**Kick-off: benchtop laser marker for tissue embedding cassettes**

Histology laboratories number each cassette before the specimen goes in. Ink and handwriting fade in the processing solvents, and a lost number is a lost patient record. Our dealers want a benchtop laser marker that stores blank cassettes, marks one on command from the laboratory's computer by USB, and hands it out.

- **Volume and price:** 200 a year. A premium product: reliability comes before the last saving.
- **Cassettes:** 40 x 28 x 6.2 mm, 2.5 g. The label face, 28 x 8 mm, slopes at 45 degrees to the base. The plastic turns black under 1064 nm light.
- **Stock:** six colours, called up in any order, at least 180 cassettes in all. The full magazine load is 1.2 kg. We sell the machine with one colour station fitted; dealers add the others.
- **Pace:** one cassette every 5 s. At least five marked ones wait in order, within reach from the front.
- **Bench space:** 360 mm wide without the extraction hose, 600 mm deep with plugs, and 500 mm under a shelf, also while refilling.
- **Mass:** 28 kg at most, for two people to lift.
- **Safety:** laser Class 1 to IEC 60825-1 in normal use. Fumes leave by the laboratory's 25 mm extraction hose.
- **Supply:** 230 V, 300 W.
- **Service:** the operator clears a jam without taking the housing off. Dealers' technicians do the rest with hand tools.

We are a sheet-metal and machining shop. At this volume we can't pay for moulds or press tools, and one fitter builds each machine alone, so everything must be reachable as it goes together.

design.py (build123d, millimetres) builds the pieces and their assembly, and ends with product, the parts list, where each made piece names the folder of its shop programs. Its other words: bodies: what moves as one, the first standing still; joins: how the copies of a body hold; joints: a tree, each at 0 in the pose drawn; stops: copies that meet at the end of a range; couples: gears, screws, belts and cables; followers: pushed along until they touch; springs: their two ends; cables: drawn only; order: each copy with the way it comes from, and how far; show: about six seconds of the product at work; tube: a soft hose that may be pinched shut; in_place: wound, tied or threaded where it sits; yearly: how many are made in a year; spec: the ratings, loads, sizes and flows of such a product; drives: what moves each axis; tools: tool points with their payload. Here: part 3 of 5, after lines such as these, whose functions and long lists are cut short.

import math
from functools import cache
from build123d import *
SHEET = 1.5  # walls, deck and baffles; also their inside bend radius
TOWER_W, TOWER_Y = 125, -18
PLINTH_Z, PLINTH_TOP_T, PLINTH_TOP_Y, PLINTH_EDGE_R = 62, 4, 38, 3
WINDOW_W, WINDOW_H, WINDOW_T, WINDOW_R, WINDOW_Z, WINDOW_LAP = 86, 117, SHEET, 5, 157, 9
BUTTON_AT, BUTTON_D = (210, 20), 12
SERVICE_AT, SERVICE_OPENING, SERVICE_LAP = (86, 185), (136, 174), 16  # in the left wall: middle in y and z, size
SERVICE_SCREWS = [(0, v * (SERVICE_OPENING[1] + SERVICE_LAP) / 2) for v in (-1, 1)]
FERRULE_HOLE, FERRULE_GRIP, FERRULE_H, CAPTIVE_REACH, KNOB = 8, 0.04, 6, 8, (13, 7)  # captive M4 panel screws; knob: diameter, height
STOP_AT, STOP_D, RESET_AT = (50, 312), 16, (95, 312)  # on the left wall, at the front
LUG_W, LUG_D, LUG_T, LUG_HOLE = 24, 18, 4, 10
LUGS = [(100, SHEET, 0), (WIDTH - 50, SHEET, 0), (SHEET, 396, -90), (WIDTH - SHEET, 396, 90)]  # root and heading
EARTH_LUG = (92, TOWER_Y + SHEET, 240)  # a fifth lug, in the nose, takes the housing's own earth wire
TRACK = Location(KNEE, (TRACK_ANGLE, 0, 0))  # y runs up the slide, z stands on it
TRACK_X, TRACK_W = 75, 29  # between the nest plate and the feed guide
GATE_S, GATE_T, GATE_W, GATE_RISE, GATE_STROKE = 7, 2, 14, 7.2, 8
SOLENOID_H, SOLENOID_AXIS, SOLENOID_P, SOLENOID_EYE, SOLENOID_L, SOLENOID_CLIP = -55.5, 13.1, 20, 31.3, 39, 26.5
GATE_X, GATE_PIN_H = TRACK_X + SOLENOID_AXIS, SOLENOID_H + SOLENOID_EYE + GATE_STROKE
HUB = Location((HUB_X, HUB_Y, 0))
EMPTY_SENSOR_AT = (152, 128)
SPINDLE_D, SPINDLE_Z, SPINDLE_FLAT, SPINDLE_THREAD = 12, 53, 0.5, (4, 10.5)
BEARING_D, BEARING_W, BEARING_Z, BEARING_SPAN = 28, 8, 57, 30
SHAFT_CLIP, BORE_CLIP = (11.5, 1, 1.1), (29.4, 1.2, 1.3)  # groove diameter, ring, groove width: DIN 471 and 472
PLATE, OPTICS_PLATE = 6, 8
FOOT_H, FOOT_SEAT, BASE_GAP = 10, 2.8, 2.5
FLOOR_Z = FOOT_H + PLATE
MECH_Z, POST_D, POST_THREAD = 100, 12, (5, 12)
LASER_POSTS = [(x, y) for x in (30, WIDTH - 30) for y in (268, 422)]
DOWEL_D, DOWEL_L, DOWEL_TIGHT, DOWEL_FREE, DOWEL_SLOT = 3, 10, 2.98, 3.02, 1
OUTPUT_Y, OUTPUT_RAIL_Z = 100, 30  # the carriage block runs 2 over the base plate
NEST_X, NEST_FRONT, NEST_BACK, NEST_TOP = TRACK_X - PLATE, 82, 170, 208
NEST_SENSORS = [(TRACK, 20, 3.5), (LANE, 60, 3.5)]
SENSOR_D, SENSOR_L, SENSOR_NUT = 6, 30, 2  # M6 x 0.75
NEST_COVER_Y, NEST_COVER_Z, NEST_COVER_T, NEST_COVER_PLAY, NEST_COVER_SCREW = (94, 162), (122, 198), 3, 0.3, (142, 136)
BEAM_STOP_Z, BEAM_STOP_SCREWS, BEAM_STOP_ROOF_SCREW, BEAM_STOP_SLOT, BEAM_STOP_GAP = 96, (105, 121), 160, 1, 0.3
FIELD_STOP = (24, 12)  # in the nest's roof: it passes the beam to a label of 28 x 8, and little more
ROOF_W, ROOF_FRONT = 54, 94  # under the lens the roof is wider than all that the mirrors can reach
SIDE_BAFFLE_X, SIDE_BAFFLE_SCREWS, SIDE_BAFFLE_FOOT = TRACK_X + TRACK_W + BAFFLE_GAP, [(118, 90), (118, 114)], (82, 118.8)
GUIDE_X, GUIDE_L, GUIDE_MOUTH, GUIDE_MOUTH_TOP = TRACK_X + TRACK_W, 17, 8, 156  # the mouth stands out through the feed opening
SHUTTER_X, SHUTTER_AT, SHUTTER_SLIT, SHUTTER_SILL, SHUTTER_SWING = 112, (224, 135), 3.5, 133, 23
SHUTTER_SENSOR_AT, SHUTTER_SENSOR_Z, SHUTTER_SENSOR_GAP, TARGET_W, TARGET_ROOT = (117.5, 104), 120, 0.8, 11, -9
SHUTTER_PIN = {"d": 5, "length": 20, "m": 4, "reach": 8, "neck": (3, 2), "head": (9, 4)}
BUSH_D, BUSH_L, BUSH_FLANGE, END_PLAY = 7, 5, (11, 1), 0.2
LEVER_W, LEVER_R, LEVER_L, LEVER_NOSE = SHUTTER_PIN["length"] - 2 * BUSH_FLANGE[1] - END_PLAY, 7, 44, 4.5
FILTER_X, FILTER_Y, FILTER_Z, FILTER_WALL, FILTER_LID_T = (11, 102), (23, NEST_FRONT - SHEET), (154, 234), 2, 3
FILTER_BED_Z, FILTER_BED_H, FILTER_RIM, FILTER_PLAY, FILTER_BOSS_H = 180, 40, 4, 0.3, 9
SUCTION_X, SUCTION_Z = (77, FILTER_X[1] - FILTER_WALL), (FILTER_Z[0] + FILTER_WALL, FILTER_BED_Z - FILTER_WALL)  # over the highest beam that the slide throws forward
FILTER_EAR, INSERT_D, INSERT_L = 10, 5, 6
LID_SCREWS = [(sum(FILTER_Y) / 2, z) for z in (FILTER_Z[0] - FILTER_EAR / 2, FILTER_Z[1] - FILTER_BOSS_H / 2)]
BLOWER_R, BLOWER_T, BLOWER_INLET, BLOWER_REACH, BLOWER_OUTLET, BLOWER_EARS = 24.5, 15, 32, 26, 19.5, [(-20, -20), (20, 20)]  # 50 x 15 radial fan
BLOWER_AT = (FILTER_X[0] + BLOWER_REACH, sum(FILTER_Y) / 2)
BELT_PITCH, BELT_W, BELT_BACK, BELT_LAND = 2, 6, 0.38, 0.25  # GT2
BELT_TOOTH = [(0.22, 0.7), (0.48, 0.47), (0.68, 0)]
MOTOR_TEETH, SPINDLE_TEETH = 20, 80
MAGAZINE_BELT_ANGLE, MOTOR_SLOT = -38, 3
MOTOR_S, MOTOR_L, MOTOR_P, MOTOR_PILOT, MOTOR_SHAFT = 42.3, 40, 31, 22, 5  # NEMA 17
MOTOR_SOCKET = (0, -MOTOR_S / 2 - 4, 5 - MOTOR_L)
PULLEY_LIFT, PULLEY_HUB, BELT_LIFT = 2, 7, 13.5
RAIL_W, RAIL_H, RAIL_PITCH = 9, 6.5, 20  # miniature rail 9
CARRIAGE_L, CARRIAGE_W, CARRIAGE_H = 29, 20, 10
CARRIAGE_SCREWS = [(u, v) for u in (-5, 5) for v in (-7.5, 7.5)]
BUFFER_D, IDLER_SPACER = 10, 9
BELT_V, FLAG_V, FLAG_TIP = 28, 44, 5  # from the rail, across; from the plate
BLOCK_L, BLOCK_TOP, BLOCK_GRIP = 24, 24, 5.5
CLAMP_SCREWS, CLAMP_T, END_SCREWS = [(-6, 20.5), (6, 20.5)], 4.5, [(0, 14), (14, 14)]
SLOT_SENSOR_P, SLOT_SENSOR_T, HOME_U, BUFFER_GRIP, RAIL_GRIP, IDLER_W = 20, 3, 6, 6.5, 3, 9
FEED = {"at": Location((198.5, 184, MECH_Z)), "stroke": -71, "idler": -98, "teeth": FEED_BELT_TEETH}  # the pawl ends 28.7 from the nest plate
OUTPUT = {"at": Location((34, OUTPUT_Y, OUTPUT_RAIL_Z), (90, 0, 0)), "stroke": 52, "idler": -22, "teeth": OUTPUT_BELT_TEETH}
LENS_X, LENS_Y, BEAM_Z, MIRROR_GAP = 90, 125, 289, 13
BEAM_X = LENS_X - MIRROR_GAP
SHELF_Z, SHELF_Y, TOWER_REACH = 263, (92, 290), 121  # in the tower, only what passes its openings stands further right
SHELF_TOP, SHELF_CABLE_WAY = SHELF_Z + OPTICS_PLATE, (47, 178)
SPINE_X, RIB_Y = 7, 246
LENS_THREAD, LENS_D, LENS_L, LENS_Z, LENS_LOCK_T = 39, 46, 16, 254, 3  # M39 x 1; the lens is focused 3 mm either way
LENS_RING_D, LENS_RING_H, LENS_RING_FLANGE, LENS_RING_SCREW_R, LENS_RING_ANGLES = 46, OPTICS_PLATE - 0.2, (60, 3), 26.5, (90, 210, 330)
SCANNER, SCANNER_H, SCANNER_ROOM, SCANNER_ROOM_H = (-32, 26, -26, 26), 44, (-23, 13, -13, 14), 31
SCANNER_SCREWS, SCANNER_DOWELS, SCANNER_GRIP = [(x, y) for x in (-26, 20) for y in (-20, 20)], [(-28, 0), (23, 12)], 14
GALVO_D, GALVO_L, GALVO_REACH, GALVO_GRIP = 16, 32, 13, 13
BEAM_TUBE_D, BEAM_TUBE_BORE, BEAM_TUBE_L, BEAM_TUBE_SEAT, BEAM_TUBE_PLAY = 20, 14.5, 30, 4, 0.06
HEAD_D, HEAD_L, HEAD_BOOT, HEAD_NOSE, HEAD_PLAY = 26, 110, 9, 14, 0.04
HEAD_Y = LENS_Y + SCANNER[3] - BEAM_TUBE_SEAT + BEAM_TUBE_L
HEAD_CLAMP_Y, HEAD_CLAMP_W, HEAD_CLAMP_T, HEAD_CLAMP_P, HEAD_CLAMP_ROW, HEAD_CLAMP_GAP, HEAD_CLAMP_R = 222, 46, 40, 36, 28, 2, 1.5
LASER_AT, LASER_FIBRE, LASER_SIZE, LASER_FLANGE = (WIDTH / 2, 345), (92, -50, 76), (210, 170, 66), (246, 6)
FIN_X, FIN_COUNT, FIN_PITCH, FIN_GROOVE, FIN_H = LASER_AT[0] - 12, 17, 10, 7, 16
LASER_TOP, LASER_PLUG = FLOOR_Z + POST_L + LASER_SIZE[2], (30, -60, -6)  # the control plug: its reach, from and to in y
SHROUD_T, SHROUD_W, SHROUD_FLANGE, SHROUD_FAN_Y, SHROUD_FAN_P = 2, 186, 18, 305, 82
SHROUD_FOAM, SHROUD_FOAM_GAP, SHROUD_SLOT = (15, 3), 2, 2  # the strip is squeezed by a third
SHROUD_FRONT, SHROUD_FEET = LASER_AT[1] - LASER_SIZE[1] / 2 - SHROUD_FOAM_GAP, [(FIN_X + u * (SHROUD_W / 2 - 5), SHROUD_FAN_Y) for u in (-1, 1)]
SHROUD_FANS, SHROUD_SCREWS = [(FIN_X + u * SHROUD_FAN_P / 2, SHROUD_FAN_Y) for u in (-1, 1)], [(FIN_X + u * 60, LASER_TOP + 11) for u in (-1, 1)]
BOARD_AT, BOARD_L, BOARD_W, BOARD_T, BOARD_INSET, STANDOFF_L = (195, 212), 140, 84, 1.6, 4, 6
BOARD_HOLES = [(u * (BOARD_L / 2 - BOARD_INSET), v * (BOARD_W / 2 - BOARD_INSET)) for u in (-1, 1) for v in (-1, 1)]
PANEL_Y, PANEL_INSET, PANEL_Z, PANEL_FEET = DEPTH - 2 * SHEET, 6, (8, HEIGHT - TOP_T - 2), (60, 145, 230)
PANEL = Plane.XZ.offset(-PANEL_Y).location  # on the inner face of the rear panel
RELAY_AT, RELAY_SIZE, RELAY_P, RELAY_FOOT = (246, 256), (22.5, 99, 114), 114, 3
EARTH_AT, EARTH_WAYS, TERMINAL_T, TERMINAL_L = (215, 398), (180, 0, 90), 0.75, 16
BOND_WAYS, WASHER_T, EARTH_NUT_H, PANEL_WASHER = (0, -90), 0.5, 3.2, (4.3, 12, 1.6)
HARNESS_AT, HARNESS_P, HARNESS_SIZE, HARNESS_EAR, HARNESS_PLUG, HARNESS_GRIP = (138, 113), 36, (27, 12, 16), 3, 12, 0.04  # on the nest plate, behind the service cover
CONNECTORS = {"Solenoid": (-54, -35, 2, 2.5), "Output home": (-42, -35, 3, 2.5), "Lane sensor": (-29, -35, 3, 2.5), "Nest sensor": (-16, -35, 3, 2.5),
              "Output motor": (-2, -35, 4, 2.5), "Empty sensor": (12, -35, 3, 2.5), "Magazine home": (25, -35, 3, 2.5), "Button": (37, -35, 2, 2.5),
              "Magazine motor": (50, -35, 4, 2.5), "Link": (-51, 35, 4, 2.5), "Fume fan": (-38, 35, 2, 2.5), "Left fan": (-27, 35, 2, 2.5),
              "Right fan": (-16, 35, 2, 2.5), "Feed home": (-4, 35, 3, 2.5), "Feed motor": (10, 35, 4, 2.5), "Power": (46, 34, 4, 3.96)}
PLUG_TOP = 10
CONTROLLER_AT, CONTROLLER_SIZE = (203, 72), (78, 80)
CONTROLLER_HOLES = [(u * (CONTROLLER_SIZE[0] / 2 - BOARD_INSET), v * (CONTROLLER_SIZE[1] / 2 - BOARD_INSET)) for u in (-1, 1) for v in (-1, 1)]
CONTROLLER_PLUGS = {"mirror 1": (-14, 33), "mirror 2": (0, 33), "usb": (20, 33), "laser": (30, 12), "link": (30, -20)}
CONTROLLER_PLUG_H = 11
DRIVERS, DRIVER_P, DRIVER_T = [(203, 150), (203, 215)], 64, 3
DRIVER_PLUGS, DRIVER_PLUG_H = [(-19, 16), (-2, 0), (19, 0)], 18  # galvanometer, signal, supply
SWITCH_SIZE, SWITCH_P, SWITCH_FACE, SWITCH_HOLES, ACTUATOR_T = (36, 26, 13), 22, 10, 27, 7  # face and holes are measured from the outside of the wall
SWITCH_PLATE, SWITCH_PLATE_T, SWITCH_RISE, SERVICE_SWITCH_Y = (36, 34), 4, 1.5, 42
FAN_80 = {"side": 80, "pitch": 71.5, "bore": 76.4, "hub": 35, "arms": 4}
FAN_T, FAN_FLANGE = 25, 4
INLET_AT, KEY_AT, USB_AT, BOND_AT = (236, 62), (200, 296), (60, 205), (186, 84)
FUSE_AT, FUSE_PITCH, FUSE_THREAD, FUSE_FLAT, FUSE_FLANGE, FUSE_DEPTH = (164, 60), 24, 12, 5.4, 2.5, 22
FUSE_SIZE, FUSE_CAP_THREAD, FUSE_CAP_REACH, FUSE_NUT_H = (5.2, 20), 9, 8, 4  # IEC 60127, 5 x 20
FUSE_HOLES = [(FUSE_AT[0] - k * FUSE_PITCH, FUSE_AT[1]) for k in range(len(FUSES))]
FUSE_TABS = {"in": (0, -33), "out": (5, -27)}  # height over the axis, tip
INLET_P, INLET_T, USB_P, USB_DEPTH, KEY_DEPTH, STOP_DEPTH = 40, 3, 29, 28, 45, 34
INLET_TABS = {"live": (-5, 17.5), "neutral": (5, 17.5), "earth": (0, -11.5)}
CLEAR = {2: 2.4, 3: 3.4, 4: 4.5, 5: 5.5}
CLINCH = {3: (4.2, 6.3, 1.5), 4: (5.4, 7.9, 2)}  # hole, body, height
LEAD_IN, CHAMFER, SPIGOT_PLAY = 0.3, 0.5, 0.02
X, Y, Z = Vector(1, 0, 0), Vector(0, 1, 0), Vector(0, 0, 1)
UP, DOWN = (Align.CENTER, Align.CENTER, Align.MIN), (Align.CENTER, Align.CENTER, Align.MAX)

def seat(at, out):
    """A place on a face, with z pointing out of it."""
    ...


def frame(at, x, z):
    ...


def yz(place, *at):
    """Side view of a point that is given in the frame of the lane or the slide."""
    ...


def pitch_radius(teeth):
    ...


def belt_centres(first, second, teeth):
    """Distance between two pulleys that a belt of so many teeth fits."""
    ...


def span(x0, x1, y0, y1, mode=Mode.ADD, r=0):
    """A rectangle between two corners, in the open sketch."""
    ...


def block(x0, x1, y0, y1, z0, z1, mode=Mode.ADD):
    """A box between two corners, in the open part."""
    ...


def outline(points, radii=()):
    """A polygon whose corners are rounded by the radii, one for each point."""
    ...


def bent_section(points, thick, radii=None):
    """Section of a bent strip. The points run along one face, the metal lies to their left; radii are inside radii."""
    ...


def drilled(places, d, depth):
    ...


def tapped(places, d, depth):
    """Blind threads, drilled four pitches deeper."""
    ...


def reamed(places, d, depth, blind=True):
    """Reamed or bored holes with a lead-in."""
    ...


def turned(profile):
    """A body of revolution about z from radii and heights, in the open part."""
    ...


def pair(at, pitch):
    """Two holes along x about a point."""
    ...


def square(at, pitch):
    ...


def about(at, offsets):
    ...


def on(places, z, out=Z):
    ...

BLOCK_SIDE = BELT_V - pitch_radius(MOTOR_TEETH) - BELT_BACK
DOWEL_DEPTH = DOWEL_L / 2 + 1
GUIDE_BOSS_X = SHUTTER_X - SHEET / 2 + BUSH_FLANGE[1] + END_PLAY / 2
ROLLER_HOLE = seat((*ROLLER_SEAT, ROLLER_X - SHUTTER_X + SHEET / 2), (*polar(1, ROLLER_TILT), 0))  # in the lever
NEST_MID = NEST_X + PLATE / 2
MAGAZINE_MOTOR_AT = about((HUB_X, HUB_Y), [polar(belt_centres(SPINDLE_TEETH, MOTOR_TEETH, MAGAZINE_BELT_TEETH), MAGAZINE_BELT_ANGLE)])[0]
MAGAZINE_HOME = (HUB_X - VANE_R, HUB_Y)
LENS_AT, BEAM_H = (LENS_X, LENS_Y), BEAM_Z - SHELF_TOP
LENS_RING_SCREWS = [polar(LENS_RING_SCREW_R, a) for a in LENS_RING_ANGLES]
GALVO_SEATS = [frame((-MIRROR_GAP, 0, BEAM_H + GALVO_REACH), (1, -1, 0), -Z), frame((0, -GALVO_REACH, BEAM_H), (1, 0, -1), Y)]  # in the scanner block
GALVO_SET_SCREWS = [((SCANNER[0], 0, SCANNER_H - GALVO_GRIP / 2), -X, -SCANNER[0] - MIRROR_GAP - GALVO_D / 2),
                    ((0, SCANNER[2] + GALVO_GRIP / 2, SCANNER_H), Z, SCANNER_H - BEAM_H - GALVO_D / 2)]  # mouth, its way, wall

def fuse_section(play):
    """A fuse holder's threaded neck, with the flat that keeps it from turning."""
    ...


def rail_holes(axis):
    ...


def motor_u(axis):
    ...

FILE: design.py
def make_beam_stop():
    """Front wall and roof of the nest. The roof stops a beam that strays from the label, and the wall what the slide throws forward.
    With the nest plate and the baffles it makes a hood: the fume fan draws on the port in the wall, and air comes in by every gap, and down past the lens."""
    left, right = NEST_X - 2, SIDE_BAFFLE_X - BEAM_STOP_GAP
    with BuildPart() as stop:
        with BuildSketch(Plane.YZ.offset(left)):
            add(bent_section([(NEST_FRONT, BEAM_STOP_Z), (NEST_FRONT, NEST_TOP), (NEST_BACK + SHEET, NEST_TOP)], SHEET))
        extrude(amount=right - left)
        with BuildSketch(Plane.XY.offset(NEST_TOP)):
            span(LENS_X - ROOF_W / 2, LENS_X + ROOF_W / 2, ROOF_FRONT, NEST_BACK + SHEET, r=2)
        extrude(amount=SHEET)
        with BuildSketch(Plane.XZ.offset(-NEST_FRONT)):
            span(*SUCTION_X, *SUCTION_Z, r=2)
            with Locations(*[(NEST_MID, z) for z in BEAM_STOP_SCREWS]):
                SlotCenterToCenter(BEAM_STOP_SLOT, CLEAR[3], rotation=90)
        extrude(amount=SHEET, mode=Mode.SUBTRACT)
        with BuildSketch(Plane.XY.offset(NEST_TOP)):
            with Locations(LENS_AT):
                RectangleRounded(*FIELD_STOP, 2)
            with Locations((NEST_MID, BEAM_STOP_ROOF_SCREW)):
                SlotCenterToCenter(BEAM_STOP_SLOT, CLEAR[3], rotation=90)
        extrude(amount=SHEET, mode=Mode.SUBTRACT)
    return stop.part


# ---------------------------------------------------------------- Scanner

def make_scanner_block():
    """Two galvanometers stand square to each other in it; the shelf, lens and beam tube shut it against dust."""
    with BuildPart() as body:
        with BuildSketch():
            span(*SCANNER, r=4)
        extrude(amount=SCANNER_H)
        with BuildSketch():
            span(*SCANNER_ROOM, r=5.5)
        extrude(amount=SCANNER_ROOM_H, mode=Mode.SUBTRACT)
        reamed([at * Pos(0, 0, -GALVO_GRIP) * Rot(180, 0, 0) for at in GALVO_SEATS], GALVO_D, GALVO_GRIP, blind=False)
        inlet = [seat((-MIRROR_GAP, SCANNER[3], BEAM_H), Y)]
        reamed(inlet, BEAM_TUBE_D, BEAM_TUBE_SEAT, blind=False)
        drilled(inlet, BEAM_TUBE_BORE, SCANNER[3] - SCANNER_ROOM[3] + 4)
        for at, out, wall in GALVO_SET_SCREWS:
            drilled([seat(at, out)], 4, wall + GALVO_D / 2)
        with Locations(*on(SCANNER_SCREWS, SCANNER_H)):
            CounterBoreHole(CLEAR[4] / 2, 7.5 / 2, SCANNER_H - SCANNER_GRIP)
        reamed(on(SCANNER_DOWELS, 0, -Z), DOWEL_FREE, DOWEL_DEPTH)
    return body.part


def make_lens_ring():
    """The f-theta lens is focused in its M39 x 1 thread."""
    (flange_d, flange_t), r, bore, c = LENS_RING_FLANGE, (LENS_RING_D - SPIGOT_PLAY) / 2, LENS_THREAD / 2, CHAMFER
    with BuildPart() as ring:
        turned([(bore, -flange_t), (flange_d / 2, -flange_t), (flange_d / 2, 0), (r, 0), (r, LENS_RING_H - c), (r - c, LENS_RING_H), (bore, LENS_RING_H)])
        drilled(on(LENS_RING_SCREWS, 0), CLEAR[3], flange_t)
    return ring.part


def make_beam_tube():
    r, bore, c = (BEAM_TUBE_D - BEAM_TUBE_PLAY) / 2, BEAM_TUBE_BORE / 2, CHAMFER
    with BuildPart() as tube:
        turned([(bore, 0), (r - c, 0), (r, c), (r, BEAM_TUBE_L - c), (r - c, BEAM_TUBE_L), (bore + c, BEAM_TUBE_L), (bore, BEAM_TUBE_L - c)])
    return tube.part


def head_clamp_plan():
    return outline([(u * HEAD_CLAMP_W / 2, v * BEAM_H) for u, v in ((-1, -1), (1, -1), (1, 1), (-1, 1))], 4 * [HEAD_CLAMP_R])


def make_head_clamp():
    """One long slit collar, on two dowels, aims the laser's output head. Its lead-in faces the rear, where the head comes from."""
    (left, _), (right, _) = pair((0, 0), HEAD_CLAMP_P)
    row = [(HEAD_CLAMP_T + v * HEAD_CLAMP_ROW) / 2 for v in (-1, 1)]
    with BuildPart() as collar:
        with BuildSketch():
            add(head_clamp_plan())
            span(0, -HEAD_CLAMP_W, -HEAD_CLAMP_GAP / 2, HEAD_CLAMP_GAP / 2, Mode.SUBTRACT)
        extrude(amount=HEAD_CLAMP_T)
        reamed(on([(0, 0)], HEAD_CLAMP_T), HEAD_D + HEAD_PLAY, HEAD_CLAMP_T, blind=False)
        tapped([seat((x, -BEAM_H, HEAD_CLAMP_T / 2), -Y) for x in (left, right)], 4, 9.5)
        reamed([seat((right, -BEAM_H, z), -Y) for z in row], DOWEL_TIGHT, DOWEL_DEPTH)
        drilled([seat((left, -BEAM_H, z), -Y) for z in row], 4, BEAM_H)
        drilled([seat((left, BEAM_H, z), Y) for z in row], CLEAR[4], BEAM_H)
    return collar.part

def make_motion_board():
    """Controller, three stepper drivers, gate switch and sensor inputs"""
    x, y, ways, pitch = CONNECTORS["Power"]
    with BuildPart() as board:
        with BuildSketch():
            Rectangle(BOARD_L, BOARD_W)
            with Locations(*BOARD_HOLES):
                Circle(3.2 / 2, mode=Mode.SUBTRACT)
            with Locations((x, y)):
                with GridLocations(pitch, 0, ways, 1):
                    Circle(1.7 / 2, mode=Mode.SUBTRACT)  # JST VH
        extrude(amount=BOARD_T)
    return board.part


# ---------------------------------------------------------------- Bought: fasteners

HEADS = {"ISO4762": {2: (3.8, 2), 3: (5.5, 3), 4: (7, 4), 5: (8.5, 5)}, "ISO7380": {3: (5.7, 1.65), 4: (7.6, 2.2)},
         "ISO7045": {3: (5.6, 2.4)}, "ISO10642": {2: (4.48, 1.24), 3: (6.72, 1.86)}}  # diameter and height


@cache
def make_screw(standard, d, length):
    with BuildPart() as screw:
        Cylinder(d / 2, length, align=DOWN)
        top = 0
        if standard == "ISO10642":
            Cone(d / 2, HEADS[standard][d][0] / 2, HEADS[standard][d][1], align=DOWN)
        elif standard != "ISO4026":
            head_d, top = HEADS[standard][d]
            Cylinder(head_d / 2, top, align=UP)
            fillet(screw.edges().group_by(Axis.Z)[-1], top * (0.1 if standard == "ISO4762" else 0.7))
        with BuildSketch(Plane.XY.offset(top)):
            RegularPolygon(0.3 * d, 6)
        extrude(amount=-0.4 * d, mode=Mode.SUBTRACT)
    return screw.part


def make_shoulder_screw(d, length, m, reach, neck, head):
    """The shoulder seats on z = 0."""
    (neck_d, neck_l), (head_d, head_h), c = neck, head, LEAD_IN
    with BuildPart() as screw:
        turned([(0, -reach), (m / 2 - c, -reach), (m / 2, c - reach), (m / 2, -neck_l), (neck_d / 2, -neck_l), (neck_d / 2, 0), (d / 2, 0), (d / 2, length),
                (head_d / 2, length), (head_d / 2, length + head_h - c), (head_d / 2 - c, length + head_h), (0, length + head_h)])
        with BuildSketch(Plane.XY.offset(length + head_h)):
            RegularPolygon(d / 4, 6, major_radius=False)
        extrude(amount=-head_h / 2, mode=Mode.SUBTRACT)
    return screw.part


@cache
def make_bush():
    """Its flange seats on z = 0."""
    bore, r, (flange_d, flange_t) = SHUTTER_PIN["d"] / 2 + 0.02, BUSH_D / 2, BUSH_FLANGE
    with BuildPart() as bush:
        turned([(bore, flange_t - BUSH_L), (r - LEAD_IN, flange_t - BUSH_L), (r, flange_t - BUSH_L + CHAMFER), (r, 0), (flange_d / 2, 0), (flange_d / 2, flange_t),
                (bore + LEAD_IN, flange_t), (bore, flange_t - LEAD_IN)])
    return bush.part


@cache
def make_ferrule():
    """It is pressed into a cover from outside, and keeps the captive screw."""
    shank = (FERRULE_HOLE + FERRULE_GRIP) / 2
    with BuildPart() as ferrule:
        turned([(2.25, 0.1 - SHEET), (shank, 0.1 - SHEET), (shank, 0), (5.25, 0), (5.25, FERRULE_H), (2.25, FERRULE_H)])
    return ferrule.part


@cache
def make_captive_screw():
    """The collar and spring that keep it in its ferrule are left out"""
    r, top, c = KNOB[0] / 2, FERRULE_H + KNOB[1], CHAMFER
    with BuildPart() as screw:
        turned([(0, -CAPTIVE_REACH), (2 - c, -CAPTIVE_REACH), (2, c - CAPTIVE_REACH), (2, FERRULE_H), (r, FERRULE_H), (r, top - c), (r - c, top), (0, top)])
        with Locations((0, 0, top)):
            with PolarLocations(r, 24):
                Box(0.6, 0.6, KNOB[1], rotation=(0, 0, 45), align=DOWN, mode=Mode.SUBTRACT)  # knurl
            Box(1.2, 8, 1.5, align=DOWN, mode=Mode.SUBTRACT)
    return screw.part


@cache
def make_nut(d, flats, height):
    with BuildPart() as nut:
        with BuildSketch():
            RegularPolygon(flats / 2, 6, major_radius=False)
            Circle(d / 2, mode=Mode.SUBTRACT)
        extrude(amount=height)
    return nut.part


@cache
def make_clinch_nut(d):
    hole, body, height = CLINCH[d]
    with BuildPart() as nut:
        turned([(d / 2, -0.9), (hole / 2, -0.9), (hole / 2, 0), (body / 2, 0), (body / 2, height), (d / 2, height)])
    return nut.part


@cache
def make_insert():
    with BuildPart() as insert:
        turned([(2, -INSERT_L), (INSERT_D / 2, -INSERT_L), (INSERT_D / 2, 0), (2, 0)])
    return insert.part


@cache
def make_dowel():
    with BuildPart() as dowel:
        Cylinder(DOWEL_D / 2, DOWEL_L, align=UP)
        chamfer(dowel.edges().filter_by(GeomType.CIRCLE), 0.3)
    return dowel.part


def make_spring_pin():
    """ISO 8752, as it sits in its hole."""
    with BuildPart() as pin:
        Cylinder(DOWEL_D / 2, DOWEL_L, align=UP)
        chamfer(pin.edges().filter_by(GeomType.CIRCLE), 0.3)
        Cylinder(DOWEL_D / 2 - 0.6, DOWEL_L, align=UP, mode=Mode.SUBTRACT)
        block(-0.18, 0.18, -DOWEL_D, 0, 0, DOWEL_L, Mode.SUBTRACT)
    return pin.part


@cache
def make_standoff():
    with BuildPart() as standoff:
        add(make_nut(3, 5.5, STANDOFF_L))
        Cylinder(3 / 2, 1, align=UP)
        Cylinder(3 / 2, 6, align=DOWN)
    return standoff.part


@cache
def make_shaft_circlip():
    """DIN 471"""
    r = SHAFT_CLIP[0] / 2
    with BuildPart() as ring:
        with BuildSketch():
            with Locations((0, 0.36)):
                Circle(r + 1.44)
            span(-5, 5, -r - 2.3, -r / 2, r=1)
            Circle(r, mode=Mode.SUBTRACT)
            span(-1.65, 1.65, -2 * r, 0, Mode.SUBTRACT)
            with Locations(*pair((0, -6.6), 6.7)):
                Circle(0.85, mode=Mode.SUBTRACT)
        extrude(amount=SHAFT_CLIP[1])
    return ring.part


def make_bore_circlip():
    """DIN 472"""
    r = BORE_CLIP[0] / 2
    with BuildPart() as ring:
        with BuildSketch():
            Circle(r)
            with Locations((0, -0.58)):
                Circle(r - 2.32, mode=Mode.SUBTRACT)
            span(-6.5, 6.5, -13, -9.2, r=1)
            span(-2.7, 2.7, -2 * r, 0, Mode.SUBTRACT)
            with Locations(*pair((0, -11), 9.4)):
                Circle(1, mode=Mode.SUBTRACT)
        extrude(amount=BORE_CLIP[1])
    return ring.part


@cache
def make_ring(bore, outside, height):
    """A bearing's ring, a spacer, a washer or a lock ring."""
    with BuildPart() as ring:
        Cylinder(outside / 2, height, align=UP)
        Cylinder(bore / 2, height, align=UP, mode=Mode.SUBTRACT)
    return ring.part


@cache
def make_rubber_foot():
    with BuildPart() as foot:
        turned([(2.15, 0), (10, 0), (8.5, -FOOT_H), (4.5, -FOOT_H), (4.5, -FOOT_SEAT), (2.15, -FOOT_SEAT)])
    return foot.part


@cache
def make_buffer():
    with BuildPart() as buffer:
        turned([(1.6, 0), (BUFFER_D / 2, 0), (BUFFER_D / 2, 9.5), (3, 9.5), (3, BUFFER_GRIP), (1.6, BUFFER_GRIP)])
    return buffer.part


# ---------------------------------------------------------------- Bought: drives

@cache
def make_stepper_body():
    with BuildPart() as motor:
        for z0, z1, corner in ((0, 8, 4.5), (8, MOTOR_L - 9, 6), (MOTOR_L - 9, MOTOR_L, 4.5)):  # cap, laminations, cap
            with BuildSketch(Plane.XY.offset(-z1)) as section:
                Rectangle(MOTOR_S, MOTOR_S)
                chamfer(section.vertices(), corner)
            extrude(amount=z1 - z0)
        Cylinder(MOTOR_PILOT / 2, 2, align=UP)
        block(-5, 5, MOTOR_SOCKET[1], 0, MOTOR_SOCKET[2] - 3, MOTOR_SOCKET[2] + 3)  # keyed socket
        drilled(on([(0, 0)], 2), MOTOR_SHAFT + 0.2, 9)
        drilled(on(square((0, 0), MOTOR_P), 0), 3, 4.5)
    return motor.part


@cache
def make_stepper_shaft():
    with BuildPart() as shaft:
        turned([(0, -6.8), (MOTOR_SHAFT / 2, -6.8), (MOTOR_SHAFT / 2, 23.7), (MOTOR_SHAFT / 2 - 0.3, 24), (0, 24)])
        block(-3, 3, MOTOR_SHAFT / 2 - SPINDLE_FLAT, 3, 9, 24, Mode.SUBTRACT)
    return shaft.part


def toothed_wheel(teeth, flange_d, z):
    """GT2 teeth between two flanges, about the belt's middle at z."""
    r = pitch_radius(teeth) - BELT_LAND
    with BuildPart() as wheel:
        with BuildSketch(Plane.XY.offset(z)):
            Circle(r)
            with PolarLocations(r, teeth):
                Polygon((0.3, 0.75), (-0.45, 0.56), (-0.75, 0.28), (-0.75, -0.28), (-0.45, -0.56), (0.3, -0.75), align=None, mode=Mode.SUBTRACT)
        extrude(amount=BELT_W / 2 + 0.5, both=True)
        with Locations((0, 0, z - BELT_W / 2 - 1), (0, 0, z + BELT_W / 2 + 1)):
            Cylinder(flange_d / 2, 1)
    return wheel.part


@cache
def make_pulley(teeth, bore, hub_d, flange_d, screw):
    with BuildPart() as pulley:
        add(toothed_wheel(teeth, flange_d, BELT_LIFT - PULLEY_LIFT))
        Cylinder(hub_d / 2, PULLEY_HUB, align=UP)
        Cylinder(bore / 2, 2 * BELT_LIFT, align=UP, mode=Mode.SUBTRACT)
        drilled([seat((0, hub_d / 2, PULLEY_HUB / 2), Y)], screw, hub_d / 2)
    return pulley.part


@cache
def make_idler_wheel():
    with BuildPart() as idler:
        add(toothed_wheel(MOTOR_TEETH, 18, IDLER_W / 2))
        Cylinder(4.05, 2 * IDLER_W, mode=Mode.SUBTRACT)
    return idler.part


@cache
def make_belt(first, second, teeth):
    """An endless GT2 belt round two pulleys, the first at the origin and the second along x."""
    r1, r2, centres = pitch_radius(first), pitch_radius(second), belt_centres(first, second, teeth)
    lean = math.asin((r1 - r2) / centres)
    wrap, run, square_to = r1 * (math.pi / 2 + lean), centres * math.cos(lean), math.pi / 2 - lean

    def point(s, h):
        """h outside the pitch line, s along it from the far side of the first pulley."""
        along = min(max(abs(s) - wrap, 0), run)
        turn = math.pi - abs(s) / r1 if abs(s) < wrap else square_to - (abs(s) - wrap - along) / r2
        x, r = centres * along / run, r1 + (r2 - r1) * along / run + h
        return x + r * math.cos(turn), math.copysign(r * math.sin(turn), s)

    tooth = [(side * u, -BELT_LAND - depth) for side, flank in ((-1, BELT_TOOTH[::-1]), (1, BELT_TOOTH)) for u, depth in flank]
    length = teeth * BELT_PITCH
    inside = [point((k * BELT_PITCH + u + length / 2) % length - length / 2, h) for k in range(teeth) for u, h in tooth]
    with BuildPart() as belt:
        with BuildSketch():
            with BuildLine():
                for side in (-1, 1):
                    Line(point(side * wrap, BELT_BACK), point(side * (wrap + run), BELT_BACK))
                ThreePointArc(point(wrap, BELT_BACK), (-r1 - BELT_BACK, 0), point(-wrap, BELT_BACK))
                ThreePointArc(point(wrap + run, BELT_BACK), (centres + r2 + BELT_BACK, 0), point(-wrap - run, BELT_BACK))
            make_face()
            Polygon(*inside[::-1], align=None, mode=Mode.SUBTRACT)
        extrude(amount=BELT_W / 2, both=True)
    return belt.part


@cache
def make_belt_clamp():
    """A toothed plate; its heel bears beside the belt."""
    land = BLOCK_SIDE + BELT_BACK + BELT_LAND
    with BuildPart() as clamp:
        block(-BLOCK_L / 2 + 1, BLOCK_L / 2 - 1, BLOCK_SIDE, BLOCK_SIDE + CLAMP_T, CARRIAGE_H, BLOCK_TOP)
        block(-BLOCK_L, BLOCK_L, 0, land + BELT_TOOTH[0][1], 0, BELT_LIFT + BELT_W / 2 + 0.5, Mode.SUBTRACT)
        with BuildSketch(Plane.XY.offset(CARRIAGE_H)):
            with Locations((0, land)):
                with GridLocations(BELT_PITCH, 1, 10, 1):
                    Polygon((-0.3, 0), (0.3, 0), (0.55, 0.8), (-0.55, 0.8), align=None)
        extrude(amount=BELT_W + 1)
        drilled([seat((u, BLOCK_SIDE + CLAMP_T, w), Y) for u, w in CLAMP_SCREWS], CLEAR[3], CLAMP_T)
    return clamp.part


def rail_section(play):
    w, waist = RAIL_W / 2 + play, RAIL_W / 2 - 0.8 + play
    half = [(w, -play), (w, 2.9), (waist, 3.8), (waist, 4.4), (w, 5.2), (w, RAIL_H + play)]
    return outline(half + [(-y, z) for y, z in half[::-1]])


def make_rail(axis):
    with BuildPart() as rail:
        with BuildSketch(Plane.YZ.offset(axis["stroke"] / 2)):
            add(rail_section(0))
        extrude(amount=(abs(axis["stroke"]) + CARRIAGE_L) / 2 - 0.5, both=True)
        with Locations(*on(rail_holes(axis), RAIL_H)):
            CounterBoreHole(3.5 / 2, 3, RAIL_H - RAIL_GRIP)
    return rail.part


@cache
def make_carriage():
    with BuildPart() as carriage:
        block(-9.5, 9.5, -CARRIAGE_W / 2, CARRIAGE_W / 2, 2, CARRIAGE_H)
        block(-CARRIAGE_L / 2, CARRIAGE_L / 2, 0.3 - CARRIAGE_W / 2, CARRIAGE_W / 2 - 0.3, 2, CARRIAGE_H - 0.4)  # end caps with wipers
        with BuildSketch(Plane.YZ):
            add(rail_section(0.05))
        extrude(amount=CARRIAGE_L, both=True, mode=Mode.SUBTRACT)
        drilled(on(CARRIAGE_SCREWS, CARRIAGE_H), 3, 3)
    return carriage.part


def make_solenoid_frame():
    """Open frame and coil; the plunger leaves toward +x."""
    half, axis = SOLENOID_L / 2, [seat((SOLENOID_L / 2, 0, SOLENOID_AXIS), X)]
    with BuildPart() as solenoid:
        block(-half, half, -14, 14, 0, 24)
        block(1.6 - half, half - 1.6, -14, 14, 1.6, 24, Mode.SUBTRACT)
        with Locations(seat((0, 0, SOLENOID_AXIS), X)):
            Cylinder(10.4, SOLENOID_L - 2)
        drilled(axis, 10.2, SOLENOID_L / 2 + 7.8)
        drilled(on(pair((0, 0), SOLENOID_P), 0, -Z), 3, 1.6)
    return solenoid.part


def make_solenoid_plunger():
    """Along z, as it stands when drawn in."""
    end = SOLENOID_CLIP + 9
    with BuildPart() as plunger:
        turned([(0, -7.8), (5, -7.8), (5, SOLENOID_CLIP), (6.6, SOLENOID_CLIP), (6.6, SOLENOID_CLIP + 0.6), (5, SOLENOID_CLIP + 0.6), (5, end), (0, end)])
        block(-6, 6, -1.5, 1.5, end - 8, end, Mode.SUBTRACT)
        drilled([seat((0, 5, SOLENOID_EYE), Y)], DOWEL_D, 10)
    return plunger.part


def make_solenoid_spring():
    """Free length 22."""
    wire, length = 0.6, SOLENOID_CLIP - SOLENOID_L / 2 + GATE_STROKE
    with BuildPart() as spring:
        with BuildLine():
            coil = Helix((length - wire) / 5, length - wire, 5.6, center=(0, 0, wire / 2))
        with BuildSketch(Plane(origin=coil @ 0, z_dir=coil % 0)):
            Circle(wire / 2)
        sweep(is_frenet=True)
    return spring.part


# ---------------------------------------------------------------- Bought: laser and optics

def on_laser(places):
    return [(x - LASER_AT[0], y - LASER_AT[1]) for x, y in places]


def make_laser_source():
    (w, d, h), (flange_w, flange_t), (x, y, z) = LASER_SIZE, LASER_FLANGE, LASER_FIBRE
    with BuildPart() as laser:
        block(-flange_w / 2, flange_w / 2, -d / 2, d / 2, 0, flange_t)
        block(-w / 2, w / 2, -d / 2, d / 2, 0, h)
        with Locations((FIN_X - LASER_AT[0], 0, h)):
            with GridLocations(FIN_PITCH, 1, FIN_COUNT, 1):
                Box(FIN_GROOVE, d, FIN_H, align=DOWN, mode=Mode.SUBTRACT)  # cooling fins
        block(x - 10, x + 10, y - 30, y - 10, h, z + 10)
        with Locations(seat((x, y - 10, z), Y)):
            Cone(6, 4, 10, align=UP)  # the fibre's boot
        block(w / 2, w / 2 + 10, -32, -8, 24, 36)  # 24 V terminals
        block(-w / 2 - LASER_PLUG[0], -w / 2, *LASER_PLUG[1:], 24, 40)  # D-sub 25 with its right-angle plug, whose cable leaves to the front
        drilled(on(on_laser(LASER_POSTS), flange_t), CLEAR[5], flange_t)
        drilled(on(on_laser(SHROUD_FEET), h), 3, 8)
    return laser.part


def make_laser_head():
    """Isolator and beam expander; its nose stands free in the beam tube."""
    r, nose = HEAD_D / 2, HEAD_NOSE / 2
    with BuildPart() as head:
        turned([(0, 2), (5, 2), (5, -5), (nose, -5), (nose, 0), (r, 0), (r, HEAD_L), (6, HEAD_L), (4, HEAD_L + HEAD_BOOT), (0, HEAD_L + HEAD_BOOT)])
    return head.part


@cache
def make_galvo_body():
    r = GALVO_D / 2 - 0.01
    with BuildPart() as galvo:
        turned([(1.55, 0), (r - 0.5, 0), (r, -0.5), (r, -GALVO_GRIP), (9.5, -GALVO_GRIP), (9.5, -GALVO_L), (0, -GALVO_L), (0, -12), (1.55, -12)])
    return galvo.part


@cache
def make_galvo_rotor():
    with BuildPart() as rotor:
        turned([(0, -11.9), (1.5, -11.9), (1.5, 2), (2.5, 2), (2.5, GALVO_REACH - 5), (0, GALVO_REACH - 5)])
        block(-3, 3, -0.62, 0.62, GALVO_REACH - 7, GALVO_REACH, Mode.SUBTRACT)
    return rotor.part


@cache
def make_mirror():
    with BuildPart() as glass:
        with BuildSketch(Plane.XZ) as face:
            span(-6, 6, GALVO_REACH - 7, GALVO_REACH + 7)
            chamfer(face.vertices(), 2.5)
        extrude(amount=0.6, both=True)
    return glass.part


def make_lens():
    r, thread = LENS_D / 2, LENS_THREAD / 2
    with BuildPart() as lens:
        turned([(0, 3 - LENS_L), (r - 3, 3 - LENS_L), (r - 3, -LENS_L), (r, -LENS_L), (r, 0), (thread, 0), (thread, 14), (thread - 2, 14), (thread - 2, 11), (0, 11)])
    return lens.part


def make_marking_controller():
    w, h = CONTROLLER_SIZE
    with BuildPart() as card:
        Box(w, h, BOARD_T, align=UP)
        block(-10, 10, -10, 10, 0, 4)
        for x, y in CONTROLLER_PLUGS.values():
            block(x - 6, x + 6, y - 4, y + 4, 0, CONTROLLER_PLUG_H)
        drilled(on(CONTROLLER_HOLES, BOARD_T), 3.2, BOARD_T)
    return card.part


@cache
def make_mirror_driver():
    """A servo board on its own cooling plate."""
    with BuildPart() as driver:
        Box(DRIVER_P + 8, 46, DRIVER_T, align=UP)
        block(-27, 27, -22, 22, 0, 10)
        block(-27, 27, -23, -17, 0, 24)
        for x, y in DRIVER_PLUGS:
            block(x - 6, x + 6, y - 3, y + 3, 0, DRIVER_PLUG_H)
        drilled(on(pair((0, 0), DRIVER_P), DRIVER_T), CLEAR[3], DRIVER_T)
    return driver.part


# ---------------------------------------------------------------- Bought: electrics

def supply_terminal(supply, k):
    """Middle of a terminal screw, in the supply's frame."""
    length, width, height = supply["size"]
    return length / 2 - supply["step"] / 2, 3 - width / 2 + (k + 0.5) * supply["pitch"], height - 13


def make_supply(supply):
    (length, width, height), ends, pitch = supply["size"], supply["ends"], supply["pitch"]
    edge, first, last = length / 2 - supply["step"], 2.25 - width / 2, 3.75 - width / 2 + ends * pitch
    with BuildPart() as case:
        block(-length / 2, edge, -width / 2, width / 2, 0, height)
        Box(length, width, 1.5, align=UP)
        block(edge, length / 2 - 2, first, last, 0, height - 13)
        block(edge, length / 2, first, last, height - 5, height - 3.8)  # finger guard
        for k in range(ends + 1):
            block(edge, length / 2 - 2, first + k * pitch, first + k * pitch + 1.5, 0, height - 5)
        with Locations(*[supply_terminal(supply, k) for k in range(ends)]):
            Cylinder(0.35 * pitch, 2.5, align=UP)
        with Locations((-supply["step"] / 2, 0, height)):
            with GridLocations(8, 1, int((length - supply["step"]) // 8) - 1, 1):
                Box(3, width - 16, 1, align=DOWN, mode=Mode.SUBTRACT)
        drilled(on(supply["holes"], 0, -Z), supply["thread"], 5)
    return case.part


def make_relay():
    """Its terminals are on top and underneath."""
    w, h, depth = RELAY_SIZE
    with BuildPart() as relay:
        with BuildSketch():
            SlotOverall(RELAY_P + 12, 12, rotation=90)
        extrude(amount=RELAY_FOOT)
        Box(w, h, depth - 10, align=UP)
        Box(w, h / 2, depth, align=UP)
        drilled(on([(0, v * RELAY_P / 2) for v in (-1, 1)], RELAY_FOOT), CLEAR[4], RELAY_FOOT)
    return relay.part


@cache
def make_fuse_holder():
    """The supply comes to the tab on its end, so that the cap is dead when the fuse is out."""
    with BuildPart() as holder:
        Cylinder(7.5, FUSE_FLANGE, align=UP)
        extrude(fuse_section(0), -FUSE_CAP_REACH - 4)
        Cylinder(4.2, FUSE_DEPTH + 4, align=DOWN)
        for y, tip in FUSE_TABS.values():
            block(-2.4, 2.4, y - 0.25, y + 0.25, tip, -FUSE_CAP_REACH)
        drilled(on([(0, 0)], FUSE_FLANGE), FUSE_CAP_THREAD, FUSE_FLANGE + FUSE_CAP_REACH + 1.5)
        drilled(on([(0, 0)], 0), FUSE_SIZE[0] + 0.2, FUSE_DEPTH)
    return holder.part


@cache
def make_fuse_cap():
    r, bore, socket, top = FUSE_CAP_THREAD / 2, FUSE_SIZE[0] / 2, FUSE_SIZE[1] - FUSE_DEPTH, FUSE_FLANGE + 5
    with BuildPart() as cap:
        turned([(0, socket), (bore, socket), (bore, -FUSE_CAP_REACH), (r, -FUSE_CAP_REACH), (r, FUSE_FLANGE), (6, FUSE_FLANGE), (6, top - CHAMFER), (6 - CHAMFER, top), (0, top)])
        block(-0.6, 0.6, -4, 4, top - 1.5, top, Mode.SUBTRACT)
    return cap.part


@cache
def make_fuse():
    r, length, cap = FUSE_SIZE[0] / 2, FUSE_SIZE[1], 5
    with BuildPart() as fuse:
        turned([(0, 0), (r, 0), (r, cap), (r - 0.2, cap), (r - 0.2, length - cap), (r, length - cap), (r, length), (0, length)])
    return fuse.part


def make_shroud_foam():
    """At its free thickness, on the shroud's front flange."""
    height, thick = SHROUD_FOAM
    with BuildPart() as foam:
        block(-SHROUD_W / 2, SHROUD_W / 2, 0, thick, -height, 0)
    return foam.part


def make_harness_socket():
    w, h, depth = HARNESS_SIZE
    with BuildPart() as socket:
        with BuildSketch():
            SlotCenterToCenter(HARNESS_P, 8)
        extrude(amount=-HARNESS_EAR)
        Box(w, h, depth, align=DOWN)
        with Locations((0, 0, -depth)):
            Box(w - 2, h - 2, depth / 2, align=UP, mode=Mode.SUBTRACT)
        drilled(on(pair((0, 0), HARNESS_P), 0), CLEAR[3], HARNESS_EAR)
    return socket.part


def make_harness_plug():
    w, h, depth = HARNESS_SIZE
    with BuildPart() as plug:
        with Locations((0, 0, -depth)):
            Box(w - 2 + HARNESS_GRIP, h - 2 + HARNESS_GRIP, depth / 2, align=UP)
        block(-w / 2, w / 2, -h / 2, h / 2, -depth - HARNESS_PLUG, -depth)
        block(-3, 3, h / 2, h / 2 + 2, -depth - HARNESS_PLUG, 4 - depth)  # latch, which is its key too
    return plug.part


@cache
def make_ring_terminal():
    with BuildPart() as terminal:
        with BuildSketch():
            Circle(4)
            span(0, 8, -1.5, 1.5)
            Circle(4.3 / 2, mode=Mode.SUBTRACT)
        extrude(amount=TERMINAL_T)
        with Locations(seat((6.2, 0, 2), X)):
            Cylinder(2, TERMINAL_L - 6.2, align=UP)
    return terminal.part


@cache
def make_connector(ways, pitch):
    """A shrouded header; the crimp plug that pulls out of it is drawn in one piece with it"""
    length, depth = (ways - 1) * pitch + 2 * pitch, 2.3 * pitch
    with BuildPart() as connector:
        Box(length, depth, 7, align=UP)
        Box(length - 1.8, depth - 1.7, PLUG_TOP, align=UP)
        block(-0.5, 0.5, -depth / 2, 0, 0, PLUG_TOP - 1)  # key
    return connector.part


@cache
def make_slot_sensor():
    with BuildPart() as sensor:
        with BuildSketch():
            RectangleRounded(7, SLOT_SENSOR_P + 6.5, 2)
        extrude(amount=SLOT_SENSOR_T)
        Box(7, 13.4, 12, align=UP)
        block(-4, 4, -2.5, 2.5, SLOT_SENSOR_T, 12, Mode.SUBTRACT)
        drilled(on([(0, v * SLOT_SENSOR_P / 2) for v in (-1, 1)], SLOT_SENSOR_T), 3.2, SLOT_SENSOR_T)
    return sensor.part


@cache
def make_barrel_sensor():
    """It looks along z."""
    with BuildPart() as sensor:
        turned([(0, -0.3), (2, -0.3), (2, 0), (SENSOR_D / 2, 0), (SENSOR_D / 2, 4 - SENSOR_L), (2.2, 4 - SENSOR_L), (2.2, -SENSOR_L), (0, -SENSOR_L)])
    return sensor.part


@cache
def make_cover_switch():
    w, d, h = SWITCH_SIZE
    with BuildPart() as case:
        with BuildSketch():
            span(-w / 2, w / 2, SWITCH_FACE, SWITCH_FACE + d, r=2)
        extrude(amount=-h)
        drilled(on(pair((0, SWITCH_HOLES), SWITCH_P), 0), CLEAR[4], h)
    return case.part


@cache
def make_switch_actuator():
    """A coded magnet. It stands in the opening, so that its cover can't swing aside on one screw."""
    w, _, h = SWITCH_SIZE
    with BuildPart() as magnet:
        with BuildSketch(Plane.XZ):
            span(-w / 2, w / 2, -h - 2 * SWITCH_RISE, -2 * SWITCH_RISE, r=2)
        extrude(amount=-ACTUATOR_T)
    return magnet.part


@cache
def make_fan_frame(side, pitch, bore, hub, arms):
    """Air leaves by the face with the struts, at z = 0."""
    with BuildPart() as housing:
        with BuildSketch(Plane.XY, Plane.XY.offset(FAN_T - FAN_FLANGE)):
            RectangleRounded(side, side, 4)
        extrude(amount=FAN_FLANGE)
        with BuildSketch():
            Circle(side / 2 - 0.2)
            for angle in (45, -45):
                SlotCenterToCenter(pitch * math.sqrt(2), 7.5, rotation=angle)
        extrude(amount=FAN_T)
        drilled(on([(0, 0)], FAN_T), bore, FAN_T)
        with BuildSketch():
            Circle(hub / 2)
            with PolarLocations(bore / 4 + 0.25, arms, -90):
                Rectangle(bore / 2, 4)
        extrude(amount=3)
        drilled(on(square((0, 0), pitch), FAN_T), 4.3, FAN_T)
    return housing.part


@cache
def make_fan_rotor(side, pitch, bore, hub, arms):
    low, high = 3.1, FAN_T - 0.5
    with BuildPart() as rotor:
        with Locations((0, 0, (low + high) / 2)):
            with PolarLocations(bore / 4 + hub / 8, 7):
                Box(bore / 2 - hub / 4, 22, 1, rotation=(50, 0, 0))
            Cylinder(bore / 2 - 1, high - low, mode=Mode.INTERSECT)
            Cylinder(hub / 2, high - low)
    return rotor.part


def make_blower_case():
    """Air comes in from below and leaves toward -x."""
    wall = 1.2
    with BuildPart() as case:
        with BuildSketch():
            Circle(BLOWER_R)
            span(-BLOWER_REACH, 0, BLOWER_R - BLOWER_OUTLET, BLOWER_R)
            SlotCenterToCenter(math.dist(*BLOWER_EARS), 8, rotation=45)
        extrude(amount=BLOWER_T)
        with BuildSketch(Plane.XY.offset(wall)):
            Circle(BLOWER_R - wall)
            span(-BLOWER_REACH, 0, BLOWER_R - BLOWER_OUTLET + wall, BLOWER_R - wall)
        extrude(amount=BLOWER_T - 2 * wall, mode=Mode.SUBTRACT)
        drilled(on([(0, 0)], wall), BLOWER_INLET, wall)
        with Locations((0, 0, BLOWER_T)):
            Cylinder(3, BLOWER_T - 6, align=DOWN)  # bearing tube
        drilled(on(BLOWER_EARS, BLOWER_T), 4.3, BLOWER_T)
    return case.part


def make_blower_rotor():
    with BuildPart() as rotor:
        turned([(0, 4), (10.5, 4), (10.5, 12), (20, 12), (20, 13), (3.05, 13), (3.05, 5.9), (0, 5.9)])
        with Locations((0, 0, 2)):
            with PolarLocations(17.5, 20):
                Box(4.5, 0.8, 10, align=UP, rotation=(0, 0, 25))
    return rotor.part


def make_filter_cartridge():
    """12 of pleated H13 paper under 28 of granular carbon, with a foam gasket at each end. At the 3 m3/h that the fan draws through it, the air stays 0.15 s in the carbon."""
    inset = FILTER_WALL + FILTER_PLAY
    with BuildPart() as cartridge:
        block(FILTER_X[0], FILTER_X[1] - FILTER_WALL, FILTER_Y[0] + inset, FILTER_Y[1] - inset, FILTER_BED_Z, FILTER_BED_Z + FILTER_BED_H)
    return cartridge.part


@cache
def make_button_body(tabs):
    with BuildPart() as body:
        turned([(0, -18), (5, -18), (5, -12), (BUTTON_D / 2, -12), (BUTTON_D / 2, 0), (7, 0), (7, 0.7), (6.2, 1.5), (4.6, 1.5), (4.6, -2.6), (0, -2.6)])
        with Locations((0, 0, -18)):
            with PolarLocations(2.5, tabs):
                Box(0.5, 2.2, 5, align=DOWN)
    return body.part


@cache
def make_button_cap():
    with BuildPart() as cap:
        turned([(0, -1), (4.5, -1), (4.5, 2.7), (4.2, 3), (0, 3)])
    return cap.part


def make_mains_inlet():
    """IEC 60320 C14 with fuse drawer and two-pole switch."""
    with BuildPart() as inlet:
        with BuildSketch():
            RectangleRounded(31, 51.5, 2)
            SlotCenterToCenter(INLET_P, 10)
        extrude(amount=INLET_T)
        with BuildSketch():
            RectangleRounded(27.1, 47.1, 2.3)
        extrude(amount=-24)
        with BuildSketch(Plane.XY.offset(INLET_T)):
            with Locations((0, -13.5)):
                Polygon((-12.3, -8.3), (12.3, -8.3), (12.3, 3.3), (7.3, 8.3), (-7.3, 8.3), (-12.3, 3.3), align=None)
        extrude(amount=-16.5, mode=Mode.SUBTRACT)
        with Locations((-7, -15.5, -14), (7, -15.5, -14), (0, -11.5, -14)):
            Box(2, 4, 15.5, align=UP)
        with Locations(*[(x, y, -24) for x, y in INLET_TABS.values()]):
            Box(0.8, 4.8, 8, align=DOWN)
        block(-12, 12, -3.7, 4.3, 0, INLET_T + 1)  # fuse drawer
        block(-9.6, 9.6, 7.5, 20.5, -6, INLET_T, Mode.SUBTRACT)
        with Locations(*on(pair((0, 0), INLET_P), INLET_T)):
            CounterSinkHole(CLEAR[3] / 2, 6.72 / 2, counter_sink_angle=90)
    return inlet.part


def make_mains_rocker():
    with BuildPart() as rocker:
        with BuildSketch(Plane.XZ):
            with Locations(Rot(0, 0, 9)):
                Polygon((-8.8, 3.2), (-8.2, -3), (8.2, -3), (8.8, 3.2), (0, 1.8), align=None)
        extrude(amount=6.4, both=True)
    return rocker.part


def make_key_switch():
    with BuildPart() as switch:
        turned([(0, -16), (11, -16), (11, 0), (15, 0), (15, 7.5), (13.5, 9), (9.6, 9), (9.6, 2), (0, 2)])
        block(-1.5, 1.5, 0, 12.7, -1.2, 0)
    return switch.part


def make_key():
    with BuildPart() as key:
        turned([(0, 2.1), (9.5, 2.1), (9.5, 10), (9, 10.5), (0, 10.5)])
        with BuildSketch(Plane.YZ):
            span(-4, 4, 10, 24)
            span(-12, 12, 22, 42, r=7)
            with Locations((0, 37)):
                Circle(2.5, mode=Mode.SUBTRACT)
        extrude(amount=1, both=True)
    return key.part


def make_key_contacts():
    with BuildPart() as contacts:
        block(-15, 15, -17, 17, -20, -12)
        block(-4.9, 4.9, -20, 20, -KEY_DEPTH, -20)
        drilled(on([(0, 0)], -12), 22, 4)
    return contacts.part


def make_stop_body():
    with BuildPart() as body:
        turned([(0, -9.5), (STOP_D / 2, -9.5), (STOP_D / 2, 0), (10, 0), (10, 4), (9, 5), (6.7, 5), (6.7, 0), (0, 0)])
    return body.part


def make_stop_head():
    with BuildPart() as head:
        turned([(0, 4.2), (6.6, 4.2), (6.6, 13), (15, 13), (15, 27), (0, 27)])
        fillet(head.edges().group_by(Axis.Z)[-1], 7)
    return head.part


def make_stop_contacts():
    with BuildPart() as contacts:
        block(-10, 10, -10, 10, -15.5, -9.5)
        block(-8.6, 8.6, -8.9, 8.9, 6 - STOP_DEPTH, -15.5)
        with Locations(*[(x, y, -STOP_DEPTH) for x, y in square((0, 0), 12)]):
            Box(0.5, 2.8, 6, align=UP)
    return contacts.part


def make_usb_socket():
    """USB type B, in a moulded body with two M3 inserts."""
    with BuildPart() as socket:
        with BuildSketch():
            SlotCenterToCenter(USB_P, 9)
        extrude(amount=7)
        block(-9, 9, -8, 8, 0, USB_DEPTH)
        block(-4.3, 4.3, -3.9, 3.9, 0, 9, Mode.SUBTRACT)
        block(-2.8, 2.8, -1.6, 1.6, 1, 9)
        drilled(on(pair((0, 0), USB_P), 0, -Z), 3, 7)
    return socket.part


# ---------------------------------------------------------------- Where the pieces stand

def at_each(places, z, out=Z, within=Location()):
    return [within * place for place in on(places, z, out)]


BASE, MECH, SHELF = Pos(0, 0, FOOT_H), Pos(0, 0, MECH_Z - PLATE), Pos(0, 0, SHELF_Z)
NEST, SPINE = Plane.YZ.offset(NEST_X).location, Plane.YZ.offset(SPINE_X).location
OUTPUT_PLATE, RIB = Plane.XZ.offset(-OUTPUT_Y - PLATE).location, Plane.XZ.offset(-RIB_Y - OPTICS_PLATE).location
WINDOW, SERVICE = Location((TOWER_W / 2, TOWER_Y, WINDOW_Z), (90, 0, 0)), Plane.YZ.location * Pos(*SERVICE_AT)
SCANNER_AT, BOARD = Pos(*LENS_AT, SHELF_TOP), Pos(*BOARD_AT, FLOOR_Z + STANDOFF_L)
AXES = [FEED, OUTPUT]
MAGAZINE_BELT = HUB * Location((0, 0, MECH_Z + BELT_LIFT), (0, 0, MAGAZINE_BELT_ANGLE))
MOTOR_FACES = [Pos(*MAGAZINE_MOTOR_AT, MECH_Z)] + [axis["at"] * Pos(motor_u(axis), BELT_V) for axis in AXES]  # on the pulley's side of the plate
MOTORS = [face * Location((0, 0, -PLATE), (0, 0, leads)) for face, leads in zip(MOTOR_FACES, (180, 180, 90))]
ROTORS = [face * Rot(0, 0, turn) for face, turn in zip(MOTOR_FACES, (MAGAZINE_BELT_ANGLE - 180, 0, 0))]
IDLER_TOP = IDLER_SPACER + IDLER_W + 0.2
IDLERS = [axis["at"] * Pos(axis["idler"], BELT_V) for axis in AXES]

SLOT_SENSORS = [Location((*MAGAZINE_HOME, FLOOR_Z), (0, 0, 90))] + [axis["at"] * Pos(HOME_U, FLAG_V) for axis in AXES]
SENSOR_SEATS = [Pos(*EMPTY_SENSOR_AT, MECH_Z)] + at_each([yz(*at) for at in NEST_SENSORS], 0, -Z, NEST)  # under their nuts
BARREL_SENSORS = [Pos(*EMPTY_SENSOR_AT, MECH_Z + 16)] + at_each([yz(*at) for at in NEST_SENSORS], PLATE - 0.5, Z, NEST)
SOLENOID = TRACK * frame((TRACK_X, GATE_S, SOLENOID_H), Z, X)
PLUNGER = TRACK * Pos(GATE_X, GATE_S, SOLENOID_H)
GUIDE, SHUTTER = Plane.YZ.offset(GUIDE_X).location, Plane.YZ.offset(SHUTTER_X).location * Pos(*SHUTTER_AT)
LEVER, SHUTTER_PIVOT = SHUTTER * Pos(0, 0, -SHEET / 2), seat((GUIDE_BOSS_X, *SHUTTER_AT), -X)
BUSHES, ROLLER = [LEVER, LEVER * seat((0, 0, -LEVER_W), -Z)], LEVER * ROLLER_HOLE
SHUTTER_SENSOR = Pos(*SHUTTER_SENSOR_AT, SHUTTER_SENSOR_Z)
SENSOR_SEATS += on([SHUTTER_SENSOR_AT], MECH_Z + SHEET)
CAPTIVE_SCREWS = at_each(SERVICE_SCREWS, -SHEET, -Z, SERVICE) + at_each([NEST_COVER_SCREW], -NEST_COVER_T, -Z, NEST)
FILTER_LID, HARNESS = Plane.YZ.offset(FILTER_X[0]).location, NEST * Pos(*HARNESS_AT)
INSERTS = on(about(BLOWER_AT, BLOWER_EARS), FILTER_Z[1]) + at_each(LID_SCREWS, 0, -Z, FILTER_LID)
FANS = on(SHROUD_FANS, LASER_TOP + SHROUD_T) + [Pos(*BLOWER_AT, FILTER_Z[1])]
FAN_HOLES = [place for fan in FANS[:2] for place in at_each(square((0, 0), FAN_80["pitch"]), 0, Z, fan)]
GALVOS = [SCANNER_AT * at for at in GALVO_SEATS]
HEAD = frame((BEAM_X, HEAD_Y, BEAM_Z), X, Y)
CONTROLLER = SPINE * Pos(*CONTROLLER_AT, OPTICS_PLATE + STANDOFF_L)
DRIVER_PLACES = at_each(DRIVERS, OPTICS_PLATE, Z, SPINE)
SWITCHES = [Pos(TOWER_W / 2, TOWER_Y, WINDOW_Z + WINDOW_H / 2 - WINDOW_LAP + SWITCH_RISE),
            Location((0, SERVICE_SWITCH_Y, SERVICE_AT[1] + SERVICE_OPENING[1] / 2 + SWITCH_RISE), (0, 0, -90))]
INLET, KEY_SWITCH = [frame((x, PANEL_Y + SHEET, z), -X, Y) for x, z in (INLET_AT, KEY_AT)]
FUSE_HOLDERS = [frame((x, PANEL_Y + SHEET, z), -X, Y) for x, z in FUSE_HOLES]
FUSE_PLACES = [holder * Pos(0, 0, -FUSE_DEPTH) for holder in FUSE_HOLDERS]
STOP_BUTTON, RESET_BUTTON = [frame((0, y, z), -Y, -X) for y, z in (STOP_AT, RESET_AT)]
RELAY = PANEL * Pos(*RELAY_AT)
USB, BOND, BUTTON = PANEL * Pos(*USB_AT), PANEL * Pos(*BOND_AT), Pos(*BUTTON_AT, PLINTH_Z)
LUG_PLACES = [Location((x, y, FLOOR_Z), (0, 0, heading)) for x, y, heading in LUGS] + [Pos(*EARTH_LUG)]
EARTH_POINTS = [Pos(*EARTH_AT, FLOOR_Z), BOND, LUG_PLACES[4] * frame((0, LUG_HOLE, 0), Y, -Z)]  # bare metal under their washers
EARTH_STACKS = [[(k * TERMINAL_T, turn) for k, turn in enumerate(EARTH_WAYS)],
                [(k * TERMINAL_T + EARTH_NUT_H * (k > 0), turn) for k, turn in enumerate(BOND_WAYS)], [(0, 0)]]  # the inlet's wire has a nut to itself
EARTH_TERMINALS = [place * Location((0, 0, WASHER_T + z), (0, 0, turn)) for place, stack in zip(EARTH_POINTS, EARTH_STACKS) for z, turn in stack]
EARTH_NUTS = [EARTH_TERMINALS[k] * Pos(0, 0, TERMINAL_T) for k in (3, 4)]
STANDOFFS = on(about(BOARD_AT, BOARD_HOLES), FLOOR_Z) + at_each(about(CONTROLLER_AT, CONTROLLER_HOLES), OPTICS_PLATE, Z, SPINE)
BEARINGS = [HUB * Pos(0, 0, BEARING_Z + k * BEARING_SPAN) for k in (0, 1)]
